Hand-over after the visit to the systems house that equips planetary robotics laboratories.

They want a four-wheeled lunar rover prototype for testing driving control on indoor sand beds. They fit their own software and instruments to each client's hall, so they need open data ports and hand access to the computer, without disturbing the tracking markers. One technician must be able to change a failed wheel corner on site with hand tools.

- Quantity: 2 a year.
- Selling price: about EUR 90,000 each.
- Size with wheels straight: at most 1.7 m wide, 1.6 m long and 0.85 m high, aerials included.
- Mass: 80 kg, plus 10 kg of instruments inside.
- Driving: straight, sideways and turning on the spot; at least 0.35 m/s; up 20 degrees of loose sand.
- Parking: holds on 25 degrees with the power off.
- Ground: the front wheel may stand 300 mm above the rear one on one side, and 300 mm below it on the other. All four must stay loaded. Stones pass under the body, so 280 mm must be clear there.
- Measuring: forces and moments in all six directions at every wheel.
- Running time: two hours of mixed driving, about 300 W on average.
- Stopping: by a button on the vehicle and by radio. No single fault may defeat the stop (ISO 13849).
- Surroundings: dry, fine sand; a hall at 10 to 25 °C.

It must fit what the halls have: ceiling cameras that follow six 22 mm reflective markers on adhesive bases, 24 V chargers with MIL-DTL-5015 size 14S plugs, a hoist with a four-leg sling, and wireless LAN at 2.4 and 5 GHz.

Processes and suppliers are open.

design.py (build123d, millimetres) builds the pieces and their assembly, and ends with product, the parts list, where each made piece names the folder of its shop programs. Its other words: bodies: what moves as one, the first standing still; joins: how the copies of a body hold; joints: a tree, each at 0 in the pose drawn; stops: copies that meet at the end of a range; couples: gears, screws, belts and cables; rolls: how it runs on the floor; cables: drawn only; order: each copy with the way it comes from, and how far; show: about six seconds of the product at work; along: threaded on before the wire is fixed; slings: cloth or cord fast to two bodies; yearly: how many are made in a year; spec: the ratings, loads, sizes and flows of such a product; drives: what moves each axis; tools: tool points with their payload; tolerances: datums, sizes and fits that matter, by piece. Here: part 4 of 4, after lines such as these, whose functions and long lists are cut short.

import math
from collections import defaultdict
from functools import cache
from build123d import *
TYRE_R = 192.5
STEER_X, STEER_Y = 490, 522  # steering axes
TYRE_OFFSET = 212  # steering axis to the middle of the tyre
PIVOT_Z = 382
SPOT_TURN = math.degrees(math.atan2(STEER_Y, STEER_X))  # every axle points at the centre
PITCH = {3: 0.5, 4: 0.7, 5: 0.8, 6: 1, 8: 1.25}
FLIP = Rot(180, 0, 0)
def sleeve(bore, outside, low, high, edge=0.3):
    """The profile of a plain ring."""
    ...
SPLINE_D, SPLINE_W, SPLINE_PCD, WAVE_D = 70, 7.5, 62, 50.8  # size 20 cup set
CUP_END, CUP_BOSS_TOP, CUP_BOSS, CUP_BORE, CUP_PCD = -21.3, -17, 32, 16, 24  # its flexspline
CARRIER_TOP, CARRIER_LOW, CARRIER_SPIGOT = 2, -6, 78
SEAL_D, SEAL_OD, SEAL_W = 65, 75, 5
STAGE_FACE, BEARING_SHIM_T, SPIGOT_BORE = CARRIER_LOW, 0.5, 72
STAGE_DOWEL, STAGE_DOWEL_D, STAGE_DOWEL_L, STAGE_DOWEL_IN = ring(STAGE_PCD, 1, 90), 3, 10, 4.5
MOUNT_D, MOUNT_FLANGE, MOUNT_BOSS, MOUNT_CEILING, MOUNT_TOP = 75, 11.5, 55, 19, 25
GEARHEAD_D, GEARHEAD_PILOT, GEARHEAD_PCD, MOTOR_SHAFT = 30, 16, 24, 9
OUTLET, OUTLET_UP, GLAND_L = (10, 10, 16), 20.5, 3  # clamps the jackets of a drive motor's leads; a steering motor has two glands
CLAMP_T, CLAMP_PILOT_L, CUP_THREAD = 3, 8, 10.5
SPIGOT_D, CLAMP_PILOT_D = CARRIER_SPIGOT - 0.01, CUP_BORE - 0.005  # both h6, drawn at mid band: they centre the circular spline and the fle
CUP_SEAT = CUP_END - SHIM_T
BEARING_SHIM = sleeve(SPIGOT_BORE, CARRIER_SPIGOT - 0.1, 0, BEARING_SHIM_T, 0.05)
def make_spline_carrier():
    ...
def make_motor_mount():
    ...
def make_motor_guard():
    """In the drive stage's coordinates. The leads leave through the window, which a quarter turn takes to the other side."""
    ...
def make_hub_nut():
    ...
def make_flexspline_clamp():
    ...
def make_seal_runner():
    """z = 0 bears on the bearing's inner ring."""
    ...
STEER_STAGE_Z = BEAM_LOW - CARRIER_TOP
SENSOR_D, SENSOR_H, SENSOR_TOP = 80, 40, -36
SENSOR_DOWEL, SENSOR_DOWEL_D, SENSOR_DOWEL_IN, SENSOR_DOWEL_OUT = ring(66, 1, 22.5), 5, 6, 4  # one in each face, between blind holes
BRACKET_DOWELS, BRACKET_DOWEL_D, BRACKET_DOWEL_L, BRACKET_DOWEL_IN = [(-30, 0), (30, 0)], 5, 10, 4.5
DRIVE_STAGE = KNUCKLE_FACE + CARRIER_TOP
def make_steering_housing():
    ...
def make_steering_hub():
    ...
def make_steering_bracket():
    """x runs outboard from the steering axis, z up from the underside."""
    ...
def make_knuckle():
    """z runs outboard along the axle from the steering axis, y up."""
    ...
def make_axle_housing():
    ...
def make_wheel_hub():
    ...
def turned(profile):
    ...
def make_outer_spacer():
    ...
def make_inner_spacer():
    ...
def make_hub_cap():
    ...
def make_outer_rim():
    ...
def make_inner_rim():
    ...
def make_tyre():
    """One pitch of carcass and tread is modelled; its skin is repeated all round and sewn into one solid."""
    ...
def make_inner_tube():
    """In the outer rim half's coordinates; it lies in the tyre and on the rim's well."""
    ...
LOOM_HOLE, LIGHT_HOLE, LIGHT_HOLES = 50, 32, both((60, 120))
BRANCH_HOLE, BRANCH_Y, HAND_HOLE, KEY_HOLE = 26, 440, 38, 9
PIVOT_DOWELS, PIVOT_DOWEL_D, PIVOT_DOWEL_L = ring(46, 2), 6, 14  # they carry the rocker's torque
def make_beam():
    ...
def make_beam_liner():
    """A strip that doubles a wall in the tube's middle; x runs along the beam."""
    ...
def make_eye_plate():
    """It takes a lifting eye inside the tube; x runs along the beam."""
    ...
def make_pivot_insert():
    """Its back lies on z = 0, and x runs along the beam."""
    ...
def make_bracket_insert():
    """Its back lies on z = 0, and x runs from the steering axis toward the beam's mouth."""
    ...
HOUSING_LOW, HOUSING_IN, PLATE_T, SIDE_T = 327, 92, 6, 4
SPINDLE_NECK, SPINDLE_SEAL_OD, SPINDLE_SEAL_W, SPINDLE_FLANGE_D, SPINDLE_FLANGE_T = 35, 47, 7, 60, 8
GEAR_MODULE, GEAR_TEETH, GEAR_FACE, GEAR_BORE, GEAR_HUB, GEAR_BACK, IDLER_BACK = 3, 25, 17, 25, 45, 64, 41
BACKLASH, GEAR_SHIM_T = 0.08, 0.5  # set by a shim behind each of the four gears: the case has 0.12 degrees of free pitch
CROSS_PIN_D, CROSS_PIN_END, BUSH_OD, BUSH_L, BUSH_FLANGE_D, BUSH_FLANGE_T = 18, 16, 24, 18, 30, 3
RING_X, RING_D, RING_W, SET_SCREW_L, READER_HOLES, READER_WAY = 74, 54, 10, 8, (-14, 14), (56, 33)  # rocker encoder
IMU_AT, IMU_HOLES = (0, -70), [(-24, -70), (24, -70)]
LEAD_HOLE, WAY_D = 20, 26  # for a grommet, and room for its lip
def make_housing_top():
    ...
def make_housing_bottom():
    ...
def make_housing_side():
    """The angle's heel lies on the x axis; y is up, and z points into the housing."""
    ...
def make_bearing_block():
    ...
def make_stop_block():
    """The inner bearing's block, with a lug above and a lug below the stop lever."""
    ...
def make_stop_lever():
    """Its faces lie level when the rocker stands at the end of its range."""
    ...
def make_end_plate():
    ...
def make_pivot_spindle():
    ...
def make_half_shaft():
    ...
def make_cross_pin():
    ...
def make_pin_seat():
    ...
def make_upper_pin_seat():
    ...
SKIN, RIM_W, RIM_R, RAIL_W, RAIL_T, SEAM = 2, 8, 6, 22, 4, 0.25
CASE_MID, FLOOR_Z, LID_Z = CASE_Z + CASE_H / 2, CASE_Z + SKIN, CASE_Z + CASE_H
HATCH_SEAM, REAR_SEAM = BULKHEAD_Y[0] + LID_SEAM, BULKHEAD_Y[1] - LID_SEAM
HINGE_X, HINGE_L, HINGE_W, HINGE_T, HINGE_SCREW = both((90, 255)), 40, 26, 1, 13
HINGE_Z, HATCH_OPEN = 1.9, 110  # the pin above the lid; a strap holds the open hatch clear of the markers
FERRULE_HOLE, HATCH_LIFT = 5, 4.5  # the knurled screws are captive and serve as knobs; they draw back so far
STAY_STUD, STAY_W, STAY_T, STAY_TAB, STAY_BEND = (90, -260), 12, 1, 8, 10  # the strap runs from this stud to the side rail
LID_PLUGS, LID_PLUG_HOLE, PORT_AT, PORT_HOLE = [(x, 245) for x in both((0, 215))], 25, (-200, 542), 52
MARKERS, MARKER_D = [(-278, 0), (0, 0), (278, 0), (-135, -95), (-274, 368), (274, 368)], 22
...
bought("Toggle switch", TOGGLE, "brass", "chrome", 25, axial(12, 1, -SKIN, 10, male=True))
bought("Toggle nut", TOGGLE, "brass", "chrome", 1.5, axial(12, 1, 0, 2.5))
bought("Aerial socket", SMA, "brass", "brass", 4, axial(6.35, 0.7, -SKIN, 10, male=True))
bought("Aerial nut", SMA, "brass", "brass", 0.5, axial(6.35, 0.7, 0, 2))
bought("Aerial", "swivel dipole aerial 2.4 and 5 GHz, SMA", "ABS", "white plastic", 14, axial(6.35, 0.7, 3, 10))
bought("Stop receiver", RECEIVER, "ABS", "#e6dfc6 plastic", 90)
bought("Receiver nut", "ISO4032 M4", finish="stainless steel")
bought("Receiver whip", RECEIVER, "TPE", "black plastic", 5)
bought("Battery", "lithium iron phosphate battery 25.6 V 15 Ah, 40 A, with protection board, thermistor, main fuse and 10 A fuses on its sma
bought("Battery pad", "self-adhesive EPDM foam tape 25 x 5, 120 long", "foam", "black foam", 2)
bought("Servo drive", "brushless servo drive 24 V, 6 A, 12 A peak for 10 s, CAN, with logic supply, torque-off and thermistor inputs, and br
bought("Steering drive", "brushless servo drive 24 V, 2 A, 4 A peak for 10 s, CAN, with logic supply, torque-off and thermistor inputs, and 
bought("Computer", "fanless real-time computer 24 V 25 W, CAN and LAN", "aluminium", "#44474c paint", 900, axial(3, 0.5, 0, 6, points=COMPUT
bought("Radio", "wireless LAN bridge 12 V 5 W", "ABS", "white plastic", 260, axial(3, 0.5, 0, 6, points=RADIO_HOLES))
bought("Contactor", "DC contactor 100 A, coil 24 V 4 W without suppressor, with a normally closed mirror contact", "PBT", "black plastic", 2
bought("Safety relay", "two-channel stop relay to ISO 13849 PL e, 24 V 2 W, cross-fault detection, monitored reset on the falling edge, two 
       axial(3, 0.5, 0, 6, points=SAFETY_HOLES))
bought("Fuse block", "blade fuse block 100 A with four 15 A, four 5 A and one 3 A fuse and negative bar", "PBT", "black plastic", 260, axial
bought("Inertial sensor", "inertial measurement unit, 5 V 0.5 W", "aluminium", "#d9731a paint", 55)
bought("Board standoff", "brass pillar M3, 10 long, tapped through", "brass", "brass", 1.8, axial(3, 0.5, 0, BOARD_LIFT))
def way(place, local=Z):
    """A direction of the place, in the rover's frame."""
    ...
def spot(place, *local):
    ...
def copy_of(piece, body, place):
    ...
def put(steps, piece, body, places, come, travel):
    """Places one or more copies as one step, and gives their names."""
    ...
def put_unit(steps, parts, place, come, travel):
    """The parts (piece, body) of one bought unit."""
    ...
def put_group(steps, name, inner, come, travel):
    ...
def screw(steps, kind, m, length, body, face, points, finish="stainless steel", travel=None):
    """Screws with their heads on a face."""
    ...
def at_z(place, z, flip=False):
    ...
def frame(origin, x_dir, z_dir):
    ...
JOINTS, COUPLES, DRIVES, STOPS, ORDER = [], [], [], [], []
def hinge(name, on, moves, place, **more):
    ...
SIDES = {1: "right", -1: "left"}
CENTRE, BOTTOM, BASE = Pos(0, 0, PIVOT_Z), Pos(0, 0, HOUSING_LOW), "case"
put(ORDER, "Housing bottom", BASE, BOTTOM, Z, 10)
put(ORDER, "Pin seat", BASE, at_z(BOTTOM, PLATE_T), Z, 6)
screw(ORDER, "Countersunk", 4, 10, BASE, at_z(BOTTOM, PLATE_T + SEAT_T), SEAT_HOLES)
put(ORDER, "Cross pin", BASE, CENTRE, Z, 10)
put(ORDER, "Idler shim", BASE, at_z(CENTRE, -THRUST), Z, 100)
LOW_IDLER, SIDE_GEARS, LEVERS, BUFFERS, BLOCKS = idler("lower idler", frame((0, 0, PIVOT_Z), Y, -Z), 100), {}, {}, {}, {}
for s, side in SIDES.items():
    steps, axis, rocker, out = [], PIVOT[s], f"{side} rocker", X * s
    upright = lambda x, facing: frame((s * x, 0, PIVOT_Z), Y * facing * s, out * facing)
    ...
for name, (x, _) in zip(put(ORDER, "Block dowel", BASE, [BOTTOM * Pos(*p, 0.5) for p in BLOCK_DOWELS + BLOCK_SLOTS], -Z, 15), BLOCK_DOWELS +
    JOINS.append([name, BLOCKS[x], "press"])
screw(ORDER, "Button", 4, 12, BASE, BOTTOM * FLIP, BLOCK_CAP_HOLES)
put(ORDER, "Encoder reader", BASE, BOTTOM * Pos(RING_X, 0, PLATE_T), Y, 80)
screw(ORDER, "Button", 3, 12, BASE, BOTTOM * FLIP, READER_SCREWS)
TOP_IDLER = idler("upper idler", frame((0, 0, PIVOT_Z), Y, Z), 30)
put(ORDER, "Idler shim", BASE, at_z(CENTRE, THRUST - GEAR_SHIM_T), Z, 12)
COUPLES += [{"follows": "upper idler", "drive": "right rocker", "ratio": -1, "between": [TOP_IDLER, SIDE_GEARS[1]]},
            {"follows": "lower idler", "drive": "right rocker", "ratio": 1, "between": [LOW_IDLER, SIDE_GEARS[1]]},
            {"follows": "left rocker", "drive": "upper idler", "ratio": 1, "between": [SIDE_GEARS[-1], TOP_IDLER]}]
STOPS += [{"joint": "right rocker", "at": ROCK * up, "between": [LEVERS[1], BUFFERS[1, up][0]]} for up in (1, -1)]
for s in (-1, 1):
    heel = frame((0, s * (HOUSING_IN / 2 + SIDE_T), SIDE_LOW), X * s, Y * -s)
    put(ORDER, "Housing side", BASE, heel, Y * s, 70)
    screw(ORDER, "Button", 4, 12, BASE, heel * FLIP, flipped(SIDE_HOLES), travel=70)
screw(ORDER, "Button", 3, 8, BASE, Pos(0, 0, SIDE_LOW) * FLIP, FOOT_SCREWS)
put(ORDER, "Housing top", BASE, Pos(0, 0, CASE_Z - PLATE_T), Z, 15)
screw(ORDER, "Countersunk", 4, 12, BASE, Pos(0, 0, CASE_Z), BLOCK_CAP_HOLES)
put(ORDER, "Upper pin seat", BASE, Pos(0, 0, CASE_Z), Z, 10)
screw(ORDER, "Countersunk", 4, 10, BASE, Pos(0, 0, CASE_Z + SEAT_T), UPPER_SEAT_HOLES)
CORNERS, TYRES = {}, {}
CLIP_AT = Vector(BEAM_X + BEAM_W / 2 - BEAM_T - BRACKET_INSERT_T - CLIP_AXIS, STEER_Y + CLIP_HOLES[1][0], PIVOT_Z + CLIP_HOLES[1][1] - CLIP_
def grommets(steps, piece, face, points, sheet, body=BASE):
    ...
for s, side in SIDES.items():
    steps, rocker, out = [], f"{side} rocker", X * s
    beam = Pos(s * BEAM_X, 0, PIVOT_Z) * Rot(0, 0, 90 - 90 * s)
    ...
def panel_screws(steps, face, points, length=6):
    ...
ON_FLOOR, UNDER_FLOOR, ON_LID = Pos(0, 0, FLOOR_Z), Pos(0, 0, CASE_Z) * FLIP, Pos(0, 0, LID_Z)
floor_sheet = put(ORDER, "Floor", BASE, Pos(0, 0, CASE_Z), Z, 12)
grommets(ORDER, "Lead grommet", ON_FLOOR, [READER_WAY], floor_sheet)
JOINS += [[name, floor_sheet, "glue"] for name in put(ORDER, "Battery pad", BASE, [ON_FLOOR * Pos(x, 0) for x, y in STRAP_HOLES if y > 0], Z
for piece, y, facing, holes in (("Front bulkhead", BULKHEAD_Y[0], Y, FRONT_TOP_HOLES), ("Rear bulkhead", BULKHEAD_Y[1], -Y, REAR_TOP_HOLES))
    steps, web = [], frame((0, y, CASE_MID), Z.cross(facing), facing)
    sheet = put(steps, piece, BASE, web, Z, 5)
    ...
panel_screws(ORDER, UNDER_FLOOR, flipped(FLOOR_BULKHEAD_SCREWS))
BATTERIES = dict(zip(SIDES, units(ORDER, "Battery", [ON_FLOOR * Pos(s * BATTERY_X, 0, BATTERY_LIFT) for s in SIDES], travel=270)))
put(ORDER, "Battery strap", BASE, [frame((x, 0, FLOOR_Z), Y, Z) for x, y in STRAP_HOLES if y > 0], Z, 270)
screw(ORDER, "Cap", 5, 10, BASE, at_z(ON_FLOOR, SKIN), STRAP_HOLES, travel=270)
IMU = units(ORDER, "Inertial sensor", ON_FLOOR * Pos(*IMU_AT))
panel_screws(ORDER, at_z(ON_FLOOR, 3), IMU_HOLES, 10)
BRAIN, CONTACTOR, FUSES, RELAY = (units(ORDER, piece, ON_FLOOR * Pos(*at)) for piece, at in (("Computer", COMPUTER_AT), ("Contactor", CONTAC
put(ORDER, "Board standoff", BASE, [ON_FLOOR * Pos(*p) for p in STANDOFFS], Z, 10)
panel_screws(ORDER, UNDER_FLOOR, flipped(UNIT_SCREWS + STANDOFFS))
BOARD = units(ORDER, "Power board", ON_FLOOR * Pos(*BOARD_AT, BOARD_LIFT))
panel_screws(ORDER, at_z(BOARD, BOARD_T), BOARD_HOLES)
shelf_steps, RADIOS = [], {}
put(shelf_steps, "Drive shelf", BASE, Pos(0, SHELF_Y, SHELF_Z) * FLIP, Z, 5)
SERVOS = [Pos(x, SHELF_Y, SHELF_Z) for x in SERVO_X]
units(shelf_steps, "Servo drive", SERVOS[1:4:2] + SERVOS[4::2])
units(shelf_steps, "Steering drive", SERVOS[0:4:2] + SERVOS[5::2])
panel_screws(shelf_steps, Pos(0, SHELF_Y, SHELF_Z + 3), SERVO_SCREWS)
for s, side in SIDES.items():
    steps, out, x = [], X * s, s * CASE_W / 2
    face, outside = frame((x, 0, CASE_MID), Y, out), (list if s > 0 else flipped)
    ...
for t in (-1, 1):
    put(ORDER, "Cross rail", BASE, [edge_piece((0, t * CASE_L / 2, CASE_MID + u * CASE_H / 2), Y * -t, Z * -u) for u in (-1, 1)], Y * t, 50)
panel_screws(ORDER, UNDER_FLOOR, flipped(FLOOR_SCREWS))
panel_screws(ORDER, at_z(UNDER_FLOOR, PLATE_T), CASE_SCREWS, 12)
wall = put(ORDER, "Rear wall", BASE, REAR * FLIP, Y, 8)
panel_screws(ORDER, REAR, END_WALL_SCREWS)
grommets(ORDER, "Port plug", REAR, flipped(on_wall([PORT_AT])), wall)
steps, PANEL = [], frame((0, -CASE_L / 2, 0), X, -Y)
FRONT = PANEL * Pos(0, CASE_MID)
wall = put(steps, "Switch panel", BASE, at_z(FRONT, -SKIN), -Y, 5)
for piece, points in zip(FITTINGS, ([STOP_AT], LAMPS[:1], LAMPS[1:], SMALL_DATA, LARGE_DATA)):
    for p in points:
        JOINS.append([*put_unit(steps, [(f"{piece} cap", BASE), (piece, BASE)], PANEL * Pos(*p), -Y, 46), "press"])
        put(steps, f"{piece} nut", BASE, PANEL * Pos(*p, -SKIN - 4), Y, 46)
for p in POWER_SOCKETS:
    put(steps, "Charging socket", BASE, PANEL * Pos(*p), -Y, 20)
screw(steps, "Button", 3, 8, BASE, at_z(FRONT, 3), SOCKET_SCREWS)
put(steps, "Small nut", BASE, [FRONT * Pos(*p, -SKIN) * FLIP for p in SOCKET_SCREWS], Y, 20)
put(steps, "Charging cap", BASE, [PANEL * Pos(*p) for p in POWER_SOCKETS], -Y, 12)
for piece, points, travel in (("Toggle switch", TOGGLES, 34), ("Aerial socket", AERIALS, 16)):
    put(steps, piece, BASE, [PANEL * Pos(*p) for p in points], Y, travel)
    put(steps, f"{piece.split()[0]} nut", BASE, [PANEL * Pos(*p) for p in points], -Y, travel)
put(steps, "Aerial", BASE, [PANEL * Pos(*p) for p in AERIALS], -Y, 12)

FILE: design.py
grommets(steps, "Lead grommet", PANEL, [LEAD_AT], wall)
put_unit(steps, [("Stop receiver", BASE), ("Receiver whip", BASE)], PANEL * Pos(*RECEIVER_AT), -Y, 10)
screw(steps, "Button", 4, 12, BASE, at_z(FRONT, RECEIVER_FLANGE[2]), RECEIVER_SCREWS, travel=42)
put(steps, "Receiver nut", BASE, [FRONT * Pos(*p, -SKIN) * FLIP for p in RECEIVER_SCREWS], Y, 20)

panel_steps, steps, lid_at = steps, [], {name: Pos(0, y, LID_Z - SKIN) for name, y in LID_MID.items()}
middle_lid, rear_lid = put(ORDER, "Middle lid", BASE, lid_at["middle"], Z, 8), put(ORDER, "Rear lid", BASE, lid_at["rear"], Z, 8)
panel_screws(ORDER, ON_LID, MIDDLE_LID_SCREWS + REAR_LID_SCREWS)
grommets(ORDER, "Lid plug", ON_LID, LID_PLUGS, rear_lid)
hatch = put(steps, "Hatch", "hatch", lid_at["hatch"], Z, 8)
for x in HINGE_X:
    at = ON_LID * Pos(x, HATCH_SEAM)
    steps.append({"put": [copy_of("Hinge pin leaf", BASE, at), copy_of("Hinge leaf", "hatch", at * Rot(0, 0, 180))], "from": [0, 0, 1], "travel": 8})
screw(steps, "Button", 3, 6, "hatch", at_z(ON_LID, HINGE_T), HINGE_ROWS[0])
put(steps, "Small nut", "hatch", [ON_LID * Pos(*p, -SKIN) * FLIP for p in HINGE_ROWS[0]], -Z, 8)
JOINS.append([put(steps, "Hatch stud", "hatch", ON_LID * Pos(*STAY_STUD) * FLIP, Z, 10), hatch, "press"])
UNDONE = {f"hatch screw {k}": 360 * HATCH_LIFT / PITCH[3] for k in range(1, len(HATCH_LOCKS) + 1)}
for (name, turn), p in zip(UNDONE.items(), HATCH_LOCKS):
    ferrule, _ = put_unit(steps, [("Hatch ferrule", "hatch"), ("Hatch screw", name)], ON_LID * Pos(*p), Z, 10)
    JOINS.append([ferrule, hatch, "press"])
put_group(ORDER, "hatch", steps, Z, 10)
panel_screws(ORDER, at_z(ON_LID, HINGE_T), HINGE_ROWS[1], 8)
ORDER.append({"put": [copy_of("Small nut", "hatch", ON_LID * Pos(*STAY_STUD, -SKIN - STAY_T) * FLIP)], "path": [[0, 0, -30], [0, -160, -30]]})
put_group(ORDER, "switch panel", panel_steps, -Y, 50)
panel_screws(ORDER, FRONT, END_WALL_SCREWS)
hinge("hatch", BASE, "hatch", frame((0, HATCH_SEAM, LID_Z + HINGE_Z), Y, -X), range=[0, HATCH_OPEN], after=UNDONE, holds_by="hand")
for (name, turn), p in zip(UNDONE.items(), HATCH_LOCKS):
    hinge(name, "hatch", name, ON_LID * Pos(*p), type="screw", pitch=PITCH[3], range=[0, turn], comes_out=True)  # out of the rail's thread; it stays in its ferrule
for name, (_, y) in zip(put(ORDER, "Marker", BASE, [ON_LID * Pos(*p) for p in MARKERS], Z, 10), MARKERS):
    JOINS.append([name, rear_lid if y > REAR_SEAM else middle_lid, "glue"])

# ---- Cables: a station is (body, point, direction); the routes inside case and beams are ----
CABLES = []


def cable(d, stations, finish="black rubber"):
    numbers = lambda v, digits: [round(c, digits) for c in v]
    CABLES.append({"d": d, "finish": finish, "through": [[body, numbers(p, 1), numbers(Vector(v).normalized(), 3)] for body, p, v in stations]})


def station(body, place, point, direction):
    return body, Vector(spot(place, *point)), Vector(way(place, Vector(direction).normalized()))


def socket(place, sockets, name):
    at, out = sockets[name]
    return station(BASE, place, Vector(at) + out * SOCKET_H, out)


def header(name):
    return station(BASE, BOARD, (*HEADERS[name][0], BOARD_T), Z)


def behind(at, depth):
    return station(BASE, PANEL, (*at, -depth), -Z)


def back(stations):
    return [(body, p, -v) for body, p, v in stations[::-1]]


def lead(d, start, end, *via, finish="black rubber"):
    """A lead in the case from socket to socket, through points that it passes smoothly."""
    points = [start[1], *map(Vector, via), end[1]]
    ways = [(b - a).normalized() for a, b in zip(points, points[1:])]
    cable(d, [start, *[(BASE, p, a + b) for p, a, b in zip(points[1:], ways, ways[1:])], *back([end])], finish)


def beside(stations, offset):
    """The route of a second cable that is taped to the first."""
    out = []
    for (_, _, u), (body, p, v) in zip(stations[:1] + stations, stations):
        offset -= (u + v) * (offset.dot(v) / (1 + u.dot(v)))
        out.append((body, p + offset, v))
    return out


def plugged(kind, d, stations, k):
    """A cable from the case that parts at its station k: the socket is on the loom, the plug on the corner's own lead."""
    body, p, v = stations[k]
    place, half = Plane(p, z_dir=v).location, v * CONNECTORS[kind][1]
    put_unit(ORDER, [(f"{kind} socket", body), (f"{kind} plug", body)], place, way(place), 5)
    cable(d, [*stations[:k], (body, p - half, v)])
    cable(d, [(body, p + half, v), *stations[k + 1:]])


PAIR, PLUG_PAIR, LOOM_ROW, LOOM_RIM = 7.5, 13.5, 5.5, 13.5
IN_CLIP = {"motor": (-3.2, 0), "encoder": (3, 3), "sensor": (3, -3)}
computer = lambda name: socket(BRAIN, COMPUTER_SOCKETS, name)
for number, (name, (s, t, rocker, knuckle, turned_out, axle)) in enumerate(CORNERS.items(), 1):
    def fixed(x, y, z, way_x, way_y, way_z, body=BASE):
        return body, Vector(s * x, y, z), Vector(s * way_x, way_y, way_z).normalized()

    def on_beam(x, y, z, way_x, way_y, way_z):
        return fixed(x, t * y, z, way_x, t * way_y, way_z, rocker)

    def on_knuckle(across, up, out, way_across, way_up, way_out):
        return station(knuckle, axle, (s * t * across, up, out), (s * t * way_across, way_up, way_out))

    def loom(y, v):
        turns = [(x, z, math.cos(math.radians(fall)), -math.sin(math.radians(fall))) for x, z, fall in loom_line()]
        return [fixed(x - v * sin, y, z + v * cos, cos, 0, sin, rocker if k == len(turns) else BASE) for k, (x, z, cos, sin) in enumerate(turns, 1)]

    def in_clip(name):
        u, v = IN_CLIP[name]
        return on_beam(CLIP_AT.X + u, CLIP_AT.Y, CLIP_AT.Z + v, 0, 1, 0)

    steering = [on_beam(392, 35, PIVOT_Z - LOOM_ROW, 0, 1, 0), on_beam(391, 412, PIVOT_Z - 2, 0, 1, 0), on_beam(414, BRANCH_Y + BRANCH_CABLES[MOTOR_CABLE], PIVOT_Z, 1, 0, 0), on_beam(450, 450, 336, 0.3, 0, -1),
                on_beam(481, 447, 294, 1, 0, 0), on_beam(507, 449, 326, 0, 0.05, 1), on_beam(492, 470, 452, -0.05, 0.15, 1)]
    # From the clip in the beam's mouth to the motor's outlet the drive cables hang free, 375 long; the two ends are never more than 220 apart.
    driving = [on_beam(391, 41, PIVOT_Z + LOOM_ROW, 0, 1, 0), on_beam(390, 380, PIVOT_Z + LOOM_ROW + 3, 0, 1, 0), on_beam(390, 470, 388, 0, 1, -0.05), in_clip("motor"),
               on_beam(400, 628, 328, 0.2, 0.45, -0.87), on_beam(418, 632, 212, 0.3, -0.65, -0.7), on_knuckle(64, 14, -42, -0.75, 0.15, -0.65)]
    for motor, v, route, from_end in (("steering", LOOM_ROW, steering, 4), ("drive", -LOOM_ROW, driving, 3)):
        rank = 2 * (t > 0) + (v > 0)  # of its drive, from the middle of the shelf
        servo = SERVOS[SERVO_X.index(s * SERVO_X[4 + rank])]
        lane, x = 257 + 4.5 * t, SERVO_X[4 + rank]
        inside = [fixed(100 + 0.6 * x, 150, 545 + 4 * rank, 1 - x / 250, -0.7, -0.5), fixed(lane, 60, LOOM_Z + v + 3, 0.1 * (3 - rank), -1, -0.2), fixed(lane + 10, 4.5 * t + 10, LOOM_Z + v, 1, -1.1, 0)]
        power, encoder = (loom(t * y, math.copysign(z, v)) for y, z in (LOOM_POWER, LOOM_ENCODER))
        outside = power + route
        second = back(beside(back(inside + power[:1]), Y * t * PAIR))[:-1] + encoder + beside(power[-1:] + route, Y * t * PAIR)[1:]
        first, k = inside + outside, len(second) - from_end
        second[k] = (rocker, first[k][1] + (second[k][1] - first[k][1]) * (PLUG_PAIR / PAIR), first[k][2])
        if motor == "steering":
            ends = [on_beam(STEER_X, STEER_Y - r - GLAND_L, STEER_STAGE_Z + z, 0, 1, 0.1) for r, z, _ in GLANDS]
        else:
            ends = [on_knuckle(OUTLET[0] / 2, OUTLET_UP, DRIVE_STAGE - DRIVE_MOTOR_END + out, -1, 0, -0.2) for out in (12, 12 - PAIR)]
            second[-4] = in_clip("encoder")
            second[-2:] = on_beam(412, 624, 219, 0.1, -0.65, -0.7), on_knuckle(69, 14, -48, -0.75, 0.15, -0.65)
        plugged("Power", MOTOR_CABLE, [socket(servo, SERVO_SOCKETS, "motor"), *first, ends[0]], k + 1)
        plugged("Signal", SIGNAL_CABLE, [socket(servo, SERVO_SOCKETS, "encoder"), *second, ends[1]], k + 1)
    cable(LEAD, [on_knuckle(0, OUTLET_UP - 1, DRIVE_STAGE - z, 0, 0, -1) for z in (DRIVE_BRAKE_TOP, DRIVE_MOTOR_END - 1 - OUTLET[2])])  # from the brake along the motor's top to the outlet
    port, v = computer(f"force {number}"), t * LOOM_RIM
    inside = [fixed(s * port[1].X + 30, -205, 535 + 7 * t, 1, 0.35, 0.1), fixed(250, -140, 520 + 7 * t, 0.4, 1, -0.2), fixed(268, -26, LOOM_Z + v, 0, 1, 0)]
    route = [*inside, *loom(0, t * LOOM_SENSOR[1]), on_beam(396, 32, PIVOT_Z - v, 0, 1, 0), on_beam(396, 300, PIVOT_Z - v, 0, 1, 0)]
    route += [on_beam(381, 345, PIVOT_Z - v, 0, 1, 0), on_beam(381, 400, 372, 0, 1, -0.1), on_beam(392, 468, 370, 0.05, 1, 0), in_clip("sensor"), on_beam(386, 602, 312, -0.1, -0.05, -1)]
    on_hub = lambda x, y, z, way_x, way_y, way_z: station(knuckle, turned_out, (x, s * t * y, z), (way_x, s * t * way_y, way_z))
    # 245 hangs free between the plug and the tie on the hub, which are never more than 165 apart: over the whole steering range it bends on four diameters or more.
    hanging = [on_beam(372, 579, 239, -0.2, -0.8, -0.55), on_beam(377, 524, 245, 0.35, -0.65, 0.7), on_beam(410, 508, 293, 0.7, -0.1, 0.7), on_hub(-TIE_EYE, 0, TIE_Z, 0, -1, 0),
               on_hub(-48, -32, -62, -0.1, 0, -1), on_hub(-58, -14, -104, -0.5, 1, 0), on_hub(-67, 2, -68, 0, 0, 1), on_hub(-SENSOR_D / 2 - 8, 0, SENSOR_TOP - 12, 1, 0, 0)]
    plugged("Sensor", SIGNAL_CABLE, [port, *route, *hanging], len(route))

battery = lambda s, name: socket(BATTERIES[s], BATTERY_SOCKETS, name)
contactor, fuses = lambda name: socket(CONTACTOR, CONTACTOR_SOCKETS, name), lambda name: socket(FUSES, FUSE_SOCKETS, name)
RED = "#a8221c rubber"
for k, s in enumerate((-1, 1), 1):
    radio = lambda name: socket(RADIOS[s], RADIO_SOCKETS, name)
    lead(HEAVY_LEAD, battery(s, "plus"), contactor(f"in {k}"), (s * 130, 85, 605), (s * 55, 165, 555), finish=RED)
    lead(HEAVY_LEAD, battery(s, "minus"), fuses(f"minus {k}"), (s * 145, 90, 620), (s * 100, 160, 530), (s * 75, 250, 460))
    lead(SIGNAL_CABLE, battery(s, "charge"), behind(POWER_SOCKETS[k - 1], 16), (s * 150, -85, 600), (s * 125, -200, 590), (s * 105, -320, 525))
    lead(LEAD, radio("power"), header(f"{SIDES[s]} radio"), (s * 205, -252, 545 + 20 * (s < 0)), (150 if s > 0 else 90, -225, 515 + 25 * (s < 0)))
    lead(SIGNAL_CABLE, radio("lan"), computer(f"radio {k}"), (s * 200, -272, 578), (-95 + 25 * s + 25 * (s < 0) * -2, -275, 550), finish="#2a5fa8 rubber")
    for j, at in enumerate(AERIALS[2 * k - 2:2 * k], 1):
        lead(COAX, radio(f"aerial {j}"), behind(at, 14), (s * 225 + (at[0] - s * 225) / 2, -320, 632 + 4 * j))
for k, servo in enumerate(SERVOS):
    lead(SIGNAL_CABLE, fuses(k), socket(servo, SERVO_SOCKETS, "power"), ((fuses(k)[1].X + SERVO_X[k]) / 2, 362, 560), finish=RED)
for left, right in zip(SERVOS, SERVOS[1:]):
    lead(LEAD, socket(left, SERVO_SOCKETS, "out"), socket(right, SERVO_SOCKETS, "in"), ((left.position.X + right.position.X) / 2, SHELF_Y, SHELF_Z + 62))
cable(HEAVY_LEAD, [contactor("out"), (BASE, Vector(0, 257, 520), Y), (BASE, Vector(0, 285, 488), -Z), *back([fuses("plus")])], RED)
lead(LEAD, computer("can"), socket(SERVOS[0], SERVO_SOCKETS, "in"), (-105, -195, 590), (-190, 0, 640), (-245, 160, 645), (-266, 245, 662))
lead(LEAD, computer("imu"), socket(IMU, IMU_SOCKETS, "out"), (-125, -200, 520), (-45, -130, 505))
lead(LEAD, computer("encoder"), (BASE, Vector(RING_X - 7, 14, HOUSING_LOW + PLATE_T + 10), -X), (-100, -200, 512), (-30, -135, 490), (45, -10, 490), (*READER_WAY, 455), (*READER_WAY, 400), (47, 30, 362))
lead(LEAD, computer("battery"), battery(-1, "logic"), (-130, -250, 565), (-165, -110, 610))
lead(SIGNAL_CABLE, battery(1, "logic"), header("battery"), (130, -80, 595), (98, -180, 545), finish=RED)
lead(LEAD, header("computer"), computer("power"), (85, -232, 510), (-10, -265, 525))
lead(LEAD, header("coil"), contactor("coil"), (150, -190, 500), (55, -110, 500), (30, 60, 520), (25, 146, 485))
lead(MOTOR_CABLE, header("safety"), socket(RELAY, SAFETY_SOCKETS, "in"), (140, -228, 520), (75, -150, 535), (55, -60, 535), (56, 70, 512), (72, 146, 490), (118, 178, 498))
lead(LEAD, header("bus"), fuses("bus"), (160, -190, 512), (62, -110, 512), (42, 60, 530), (42, 146, 500), (40, 270, 460))
lead(LEAD, header("servos"), socket(SERVOS[-1], SERVO_SOCKETS, "out"), (175, -190, 570), (205, 0, 640), (245, 160, 645), (266, 245, 662))
for name, at, depth in (("data 1", SMALL_DATA[0], 30), ("data 2", LARGE_DATA[0], 35), ("data 3", LARGE_DATA[1], 35)):
    port = computer(name)
    lead(SIGNAL_CABLE, port, behind(at, depth), (port[1].X + (at[0] - port[1].X) / 3, -305, max(at[1] - 15, 522)), finish="#2a5fa8 rubber")
for name, at, depth in (("main", TOGGLES[1], 22), ("drive", TOGGLES[0], 22), ("main lamp", LAMPS[1], 42), ("drive lamp", LAMPS[0], 42), ("stop", STOP_AT, 34)):
    port = header(name)
    lead(LEAD, port, behind(at, depth), (port[1].X + (at[0] - port[1].X) / 3, -308, 0.3 * port[1].Z + 0.7 * at[1] + 10))
cable(LEAD, [header("receiver"), (BASE, Vector(110, -300, 600), (-1, -0.4, 0.8)), station(BASE, PANEL, (*LEAD_AT, -25), Z), station(BASE, PANEL, (*LEAD_AT, -5), Z),
             station(BASE, PANEL, (RECEIVER_AT[0] - 44, RECEIVER_AT[1], 12), X)])
for x, z in POWER_SOCKETS:  # the caps' chains are drawn as cords
    cable(2, [station(BASE, PANEL, *p) for p in (((x, z, 21), (-0.5, -0.5, 1)), ((x - 7, z - 25, 22), -Y), ((x + 2, z - 52, 15), (1, 0, -0.6)), ((x + 11, z - 32, 8), Y), ((x + 11.5, z - 13, 4.5), Y))], "stainless steel")


def copies(piece, shape):
    return [place * shape for place in PLACES[piece]]


if __name__ == "__main__":
    assembly = Compound(children=[
        *copies("Spline carrier", make_spline_carrier()),  # Spline carrier
        *copies("Motor mount", make_motor_mount()),  # Motor mount
        *copies("Steering housing", make_steering_housing()),  # Steering housing
        *copies("Steering bracket", make_steering_bracket()),  # Steering bracket
        *copies("Knuckle", make_knuckle()),  # Knuckle
        *copies("Axle housing", make_axle_housing()),  # Axle housing
        *copies("Outer spacer", make_outer_spacer()),  # Outer spacer
        *copies("Inner spacer", make_inner_spacer()),  # Inner spacer
        *copies("Hub cap", make_hub_cap()),  # Hub cap
        *copies("Pivot insert", make_pivot_insert()),  # Pivot insert
        *copies("Bearing block", make_bearing_block()),  # Bearing block
        *copies("End plate", make_end_plate()),  # End plate
        *copies("Housing top", make_housing_top()),  # Housing top
        *copies("Housing bottom", make_housing_bottom()),  # Housing bottom
        *copies("Housing side", make_housing_side()),  # Housing side
        *copies("Pin seat", make_pin_seat()),  # Pin seat
        *copies("Outer rim", make_outer_rim()),  # Outer rim
        *copies("Inner rim", make_inner_rim()),  # Inner rim
        *copies("Hatch", make_hatch()),  # Hatch
        *copies("Middle lid", make_middle_lid()),  # Middle lid
        *copies("Rear lid", make_rear_lid()),  # Rear lid
        *copies("Floor", make_floor()),  # Floor
        *copies("Front bulkhead", make_front_bulkhead()),  # Front bulkhead
        *copies("Rear bulkhead", make_rear_bulkhead()),  # Rear bulkhead
        *copies("Drive shelf", make_drive_shelf()),  # Drive shelf
        *copies("Battery strap", make_battery_strap()),  # Battery strap
        *copies("Side wall", make_side_wall()),  # Side wall
        *copies("Rear wall", make_rear_wall()),  # Rear wall
        *copies("Switch panel", make_switch_panel()),  # Switch panel
        *copies("Long rail", make_long_rail()),  # Long rail
        *copies("Cross rail", make_cross_rail()),  # Cross rail
        *copies("Case post", make_case_post()),  # Case post
        *copies("Steering hub", make_steering_hub()),  # Steering hub
        *copies("Wheel hub", make_wheel_hub()),  # Wheel hub
        *copies("Case corner", make_case_corner()),  # Case corner
        *copies("Beam", make_beam()),  # Beam
        *copies("Beam liner", make_beam_liner()),  # Beam liner
        *copies("Bracket insert", make_bracket_insert()),  # Bracket insert
        *copies("Hub nut", make_hub_nut()),  # Hub nut
        *copies("Flexspline clamp", make_flexspline_clamp()),  # Flexspline clamp
        *copies("Pivot spindle", make_pivot_spindle()),  # Pivot spindle
        *copies("Half shaft", make_half_shaft()),  # Half shaft
        *copies("Cross pin", make_cross_pin()),  # Cross pin
        *copies("Power board", make_power_board()),  # Power board
        *copies("Stop block", make_stop_block()),  # Stop block
        *copies("Stop lever", make_stop_lever()),  # Stop lever
        *copies("Upper pin seat", make_upper_pin_seat()),  # Upper pin seat
        *copies("Seal runner", make_seal_runner()),  # Seal runner
        *copies("Eye plate", make_eye_plate()),  # Eye plate
        *copies("Motor guard", make_motor_guard()),  # Motor guard
        *copies("Circular spline", make_circular_spline()),  # Circular spline
        *copies("Flexspline", make_flexspline()),  # Flexspline
        *copies("Friction shim", make_friction_shim()),  # Friction shim
        *copies("Wave generator", make_wave_generator()),  # Wave generator
        *copies("Steering motor", make_steering_motor()),  # Steering motor
        *copies("Steering motor shaft", make_gearmotor_shaft()),  # Steering motor shaft

        *copies("Steering brake", make_steering_brake()),  # Steering brake
        *copies("Drive motor", make_drive_motor()),  # Drive motor
        *copies("Drive motor shaft", make_gearmotor_shaft()),  # Drive motor shaft
        *copies("Drive brake", make_drive_brake()),  # Drive brake
        *copies("Steering bearing outer ring", make_slew_ring(outer=True)),  # Steering bearing outer ring
        *copies("Steering bearing inner ring", make_slew_ring(outer=False)),  # Steering bearing inner ring
        *copies("Wheel bearing outer ring", make_axle_ring(outer=True)),  # Wheel bearing outer ring
        *copies("Wheel bearing inner ring", make_axle_ring(outer=False)),  # Wheel bearing inner ring
        *copies("Pivot bearing outer ring", make_taper_ring(outer=True)),  # Pivot bearing outer ring
        *copies("Pivot bearing inner ring", make_taper_ring(outer=False)),  # Pivot bearing inner ring
        *copies("Bearing shim", turned(BEARING_SHIM)),  # Bearing shim
        *copies("Hub seal", make_lip_seal(SEAL_D, SEAL_OD, SEAL_W)),  # Hub seal
        *copies("Pivot seal", make_lip_seal(SPINDLE_NECK, SPINDLE_SEAL_OD, SPINDLE_SEAL_W)),  # Pivot seal
        *copies("Generator washer", turned(sleeve(4.3, 12, 0, 1, 0.1))),  # Generator washer
        *copies("Force sensor", make_force_sensor()),  # Force sensor
        *copies("Tyre", make_tyre()),  # Tyre
        *copies("Inner tube", make_inner_tube()),  # Inner tube
        *copies("Rim nut", hex_nut(8, 13, 6.8)),  # Rim nut
        *copies("Set screw", make_set_screw()),  # Set screw
        *copies("Small nut", hex_nut(3, 5.5, 2.4)),  # Small nut
        *copies("Clinch nut", make_clinch_nut()),  # Clinch nut
        *copies("Lifting eye", make_eye_bolt()),  # Lifting eye
        *copies("Rivet", make_rivet()),  # Rivet
        *copies("Spindle nut", make_spindle_nut()),  # Spindle nut
        *copies("Side gear", mitre_gear(GEAR_BACK, GEAR_BORE)),  # Side gear
        *copies("Gear shim", turned(sleeve(GEAR_BORE + 0.1, 35, 0, GEAR_SHIM_T, 0.05))),  # Gear shim
        *copies("Idler shim", turned(sleeve(CROSS_PIN_D + 0.1, BUSH_FLANGE_D, 0, GEAR_SHIM_T, 0.05))),  # Idler shim
        *copies("Idler gear", mitre_gear(IDLER_BACK, BUSH_OD)),  # Idler gear
        *copies("Idler bush", make_idler_bush()),  # Idler bush
        *copies("Gear key", make_key()),  # Gear key
        *copies("Gear circlip", make_circlip()),  # Gear circlip
        *copies("Stop pin", make_spring_pin_pin()),  # Stop pin
        *copies("Block dowel", make_pin(4, 12)),  # Block dowel
        *copies("Sensor dowel", make_pin(SENSOR_DOWEL_D, SENSOR_DOWEL_IN + SENSOR_DOWEL_OUT)),  # Sensor dowel
        *copies("Stage dowel", make_pin(STAGE_DOWEL_D, STAGE_DOWEL_L)),  # Stage dowel
        *copies("Bracket dowel", make_pin(BRACKET_DOWEL_D, BRACKET_DOWEL_L)),  # Bracket dowel
        *copies("Pivot dowel", make_pin(PIVOT_DOWEL_D, PIVOT_DOWEL_L)),  # Pivot dowel
        *copies("Rocker buffer", make_buffer()),  # Rocker buffer
        *copies("Encoder ring", make_encoder_ring()),  # Encoder ring
        *copies("Encoder reader", make_ring_reader()),  # Encoder reader
        *copies("Loom grommet", make_loom_grommet()),  # Loom grommet
        *copies("Loom wrap", make_loom_wrap()),  # Loom wrap
        *copies("Loom potting", make_loom_potting()),  # Loom potting
        *copies("Lead grommet", make_grommet(LEAD_HOLE, 26, 12)),  # Lead grommet
        *copies("Lid plug", make_grommet(LID_PLUG_HOLE, 31, 0)),  # Lid plug
        *copies("Port plug", make_grommet(PORT_HOLE, 62, 0)),  # Port plug
        *copies("Beam grommet", make_edge_grommet(LOOM_HOLE)),  # Beam grommet
        *copies("Branch grommet", make_branch_grommet()),  # Branch grommet
        *copies("Loom tie", make_cable_tie_tie()),  # Loom tie
        *copies("Sensor tie", make_sensor_tie()),  # Sensor tie
        *copies("Clip band", make_clip_band()),  # Clip band
        *copies("Clip liner", make_clip_liner()),  # Clip liner
        *copies("Power plug", make_connector("Power", plug=True)),  # Power plug
        *copies("Power socket", make_connector("Power", plug=False)),  # Power socket
        *copies("Signal plug", make_connector("Signal", plug=True)),  # Signal plug
        *copies("Signal socket", make_connector("Signal", plug=False)),  # Signal socket
        *copies("Sensor plug", make_connector("Sensor", plug=True)),  # Sensor plug
        *copies("Sensor socket", make_connector("Sensor", plug=False)),  # Sensor socket
        *copies("Marker", make_marker()),  # Marker
        *copies("Hatch screw", make_hatch_screw()),  # Hatch screw
        *copies("Hatch ferrule", make_ferrule()),  # Hatch ferrule
        *copies("Hatch stud", make_stay_stud()),  # Hatch stud
        *copies("Hatch strap", make_hatch_strap()),  # Hatch strap
        *copies("Hinge leaf", make_hinge_leaf(False)),  # Hinge leaf
        *copies("Hinge pin leaf", make_hinge_leaf(True)),  # Hinge pin leaf
        *copies("Stop button", make_panel_body(*FITTINGS["Stop button"][1:])),  # Stop button
        *copies("Stop button cap", make_stop_head()),  # Stop button cap
        *copies("Stop button nut", hex_nut(16, 21, 4)),  # Stop button nut
        *copies("Drive lamp", make_panel_body(*FITTINGS["Drive lamp"][1:])),  # Drive lamp
        *copies("Drive lamp cap", make_lamp_lens()),  # Drive lamp cap
        *copies("Drive lamp nut", hex_nut(22, 27, 4)),  # Drive lamp nut
        *copies("Main lamp", make_panel_body(*FITTINGS["Main lamp"][1:])),  # Main lamp
        *copies("Main lamp cap", make_lamp_lens()),  # Main lamp cap
        *copies("Main lamp nut", hex_nut(22, 27, 4)),  # Main lamp nut
        *copies("USB socket", make_panel_body(*FITTINGS["USB socket"][1:])),  # USB socket
        *copies("USB socket cap", make_data_cap(24, 14)),  # USB socket cap
        *copies("USB socket nut", hex_nut(20, 25, 4)),  # USB socket nut
        *copies("LAN socket", make_panel_body(*FITTINGS["LAN socket"][1:])),  # LAN socket
        *copies("LAN socket cap", make_data_cap(31, 21)),  # LAN socket cap
        *copies("LAN socket nut", hex_nut(27, 32, 4)),  # LAN socket nut
        *copies("Charging socket", make_power_socket()),  # Charging socket
        *copies("Charging cap", make_socket_cap()),  # Charging cap
        *copies("Toggle switch", make_toggle()),  # Toggle switch
        *copies("Toggle nut", hex_nut(12, 16, 2.5)),  # Toggle nut
        *copies("Aerial socket", make_aerial_socket()),  # Aerial socket
        *copies("Aerial nut", hex_nut(6.35, 8, 2)),  # Aerial nut
        *copies("Aerial", make_aerial()),  # Aerial
        *copies("Stop receiver", make_receiver()),  # Stop receiver
        *copies("Receiver nut", hex_nut(4, 7, 3.2)),  # Receiver nut
        *copies("Receiver whip", make_whip()),  # Receiver whip
        *copies("Battery", make_battery()),  # Battery
        *copies("Battery pad", make_battery_pad()),  # Battery pad
        *copies("Servo drive", unit((56, 58, 33), SERVO_SOCKETS, SERVO_HOLES, foot=(56, 80))),  # Servo drive
        *copies("Steering drive", unit((56, 58, 33), SERVO_SOCKETS, SERVO_HOLES, foot=(56, 80))),  # Steering drive
        *copies("Computer", unit(COMPUTER, COMPUTER_SOCKETS, COMPUTER_HOLES)),  # Computer
        *copies("Radio", unit((90, 170, 28), RADIO_SOCKETS, RADIO_HOLES)),  # Radio
        *copies("Contactor", unit((50, 50, 55), CONTACTOR_SOCKETS, CONTACTOR_HOLES)),  # Contactor
        *copies("Safety relay", unit(SAFETY, SAFETY_SOCKETS, SAFETY_HOLES)),  # Safety relay
        *copies("Fuse block", unit((210, 40, 32), FUSE_SOCKETS, FUSES_HOLES)),  # Fuse block
        *copies("Inertial sensor", unit((38, 36, 24), IMU_SOCKETS, shifted(IMU_HOLES, (0, -IMU_AT[1])), foot=(58, 36))),  # Inertial sensor
        *copies("Board standoff", hex_nut(3, 5.5, BOARD_LIFT)),  # Board standoff
        *copies("Countersunk screw M4x10", make_screw("Countersunk", 4, 10)),  # Countersunk screw M4x10
        *copies("Cap screw M5x12", make_screw("Cap", 5, 12)),  # Cap screw M5x12
        *copies("Button screw M4x12", make_screw("Button", 4, 12)),  # Button screw M4x12
        *copies("Button screw M3x12", make_screw("Button", 3, 12)),  # Button screw M3x12
        *copies("Countersunk screw M4x12", make_screw("Countersunk", 4, 12)),  # Countersunk screw M4x12
        *copies("Cap screw M5x16", make_screw("Cap", 5, 16)),  # Cap screw M5x16
        *copies("Cap screw M3x16", make_screw("Cap", 3, 16)),  # Cap screw M3x16
        *copies("Cap screw M3x12", make_screw("Cap", 3, 12)),  # Cap screw M3x12
        *copies("Button screw M4x8", make_screw("Button", 4, 8)),  # Button screw M4x8
        *copies("Cap screw M4x20", make_screw("Cap", 4, 20)),  # Cap screw M4x20
        *copies("Cap screw M5x20", make_screw("Cap", 5, 20)),  # Cap screw M5x20
        *copies("Button screw M8x20", make_screw("Button", 8, 20)),  # Button screw M8x20
        *copies("Cap screw M6x25", make_screw("Cap", 6, 25)),  # Cap screw M6x25
        *copies("Button screw M3x6", make_screw("Button", 3, 6)),  # Button screw M3x6
        *copies("Cap screw M5x10", make_screw("Cap", 5, 10)),  # Cap screw M5x10
        *copies("Button screw M3x10", make_screw("Button", 3, 10)),  # Button screw M3x10
        *copies("Button screw M3x8", make_screw("Button", 3, 8)),  # Button screw M3x8
        *copies("Cap screw M3x10", make_screw("Cap", 3, 10)),  # Cap screw M3x10
        *copies("Button screw M5x6", make_screw("Button", 5, 6)),  # Button screw M5x6
        *copies("Button screw M3x4", make_screw("Button", 3, 4)),  # Button screw M3x4
    ])


def steered(share):
    """Joint values with that share of the steering taken back to straight ahead, and the turn that each wheel needs to roll round its axis."""
    move = {}
    for name, (s, t, *_) in CORNERS.items():
        move[f"{name} steering"] = angle = round(-s * t * SPOT_TURN * share, 1)
        move[f"{name} wheel"] = round(angle * TYRE_OFFSET / TYRE_R)
    return move


product = {
    "name": "Four-wheeled lunar rover prototype",
    "yearly": 2,
    "pieces": PIECES,
    "bodies": dict(BODIES),
    "joins": JOINS,
    "joints": JOINTS,
    "stops": STOPS,
    "slings": [["Hatch strap-1", BASE, "hatch"]],
    "couples": COUPLES,
    "drives": DRIVES,
    # The registers that keep circular spline, flexspline and motor shaft on one axis
    "tolerances": {
        "Spline carrier": {"features": [{"at": [SPIGOT_D / 2, 0, CARRIER_LOW - 1], "size": "js6", "position": 0.02}, {"at": [SPLINE_D / 2, 0, CARRIER_TOP], "size": "H6"}]},
        "Flexspline clamp": {"features": [{"at": [CLAMP_PILOT_D / 2, 0, -CLAMP_PILOT_L / 2], "size": "js6"}]},
        "Motor mount": {"features": [{"at": [SPLINE_D / 2, 0, SPLINE_W - 1], "size": "H6"}, {"at": [GEARHEAD_PILOT / 2, 0, MOUNT_TOP - 2], "size": "H6"}]},
        **{housing: {"features": [{"at": [CARRIER_SPIGOT / 2, 0, STAGE_FACE - 2], "size": "H7"}]} for housing in ("Steering housing", "Axle housing")},
        **{hub: {"features": [{"at": [CUP_BORE / 2, 0, CUP_SEAT - 2], "size": "H7"}]} for hub in ("Steering hub", "Wheel hub")},
    },
    "tools": [{"on": "Floor-1", "at": [0, 0, FLOOR_Z], "payload_kg": 10}],

    # Supply rails
    #   24 V pack: two 25.6 V batteries side by side, 40 A each, fused inside; each has its charging socket on the panel, fused at 10 A. 770 Wh last 2.5 hours at 300 W.
    #   24 V drives: pack, contactor 100 A, fuse block; a 6 mm lead for each servo drive, fused at 15 A for a wheel and 5 A for a steering axis. 64 A peak in all.
    #   24 V logic: the right battery's small socket, 5 A fuse on the power board, main switch; 2.4 A for computer, the drives' logic, stop receiver, safety relay, lamp and coils.
    #   12 V: converter on the power board, 2 A, for both radios. 5 V: from the computer, 0.5 A, for the inertial sensor and the rocker encoder.
    # Loads and inputs
    #   Four drive motors, 6 A and 12 A peak, and four steering motors, 2 A and 4 A peak: each has a drive of just that size and an 8 mm motor cable; a 6 mm cable carries Hall sensors, encoder and thermistor. No fans.
    #   Eight brakes, 0.5 A at most to release: fed from the drives' rail by each drive's brake output, on two cores of the motor cable. Springs close them when that rail drops or the torque is cut.
    #   Four force sensors: a 6 mm cable each to the computer's CAN ports, which feed them too. All five cables of a corner run through loom and beam, and part at keyed plugs beside it.
    #     The sensor's plug carries 24 V and has keys of its own, so neither half mates with an encoder's.
    #   Servo drives: one chain, with CAN from the computer at one end, and logic supply and torque-off line from the power board at the other.
    #   Rocker encoder, inertial sensor, battery monitor, radios and data sockets: a lead each to the computer.
    #   Stop chain: two channels of the safety relay, each through one contact of the receiver and one of the button. Either drops the relay, and a short in or between them bars its reset.
    #     The relay is wired through the power board by one 8 mm lead. One of its contacts feeds the contactor's coil, the other the torque-off line; the drive switch feeds both.
    #   Reset: the relay stays dropped when the button is twisted out or the radio returns. Only turning the drive switch off and on again resets it, through the contactor's mirror contact, so a welded contactor bars it.
    #   Arming: the computer reads the chain's state, has a relay charge the drives' rail through 22 ohms, 1.2 A at most, and closes the contactor at 90%. It must pulse both lines: a watchdog drops them 0.1 s after it hangs.
    "cables": CABLES,
    "order": ORDER,
    "rolls": {"along": [0, 1, 0], "wheels": [list(pair) for pair in TYRES.items()]},
    "show": [{"move": steered(1), "seconds": 1.6}, {"move": {"roll": -350, "right rocker": 6}, "seconds": 1.2}, {"move": {"roll": -750, "right rocker": -6}, "seconds": 1.2},
             {"move": {"roll": -1000, "right rocker": 0}, "seconds": 1}, {"move": steered(0), "seconds": 1.6}],
    "spec": {"grams": 80000, "volts": 24},
}
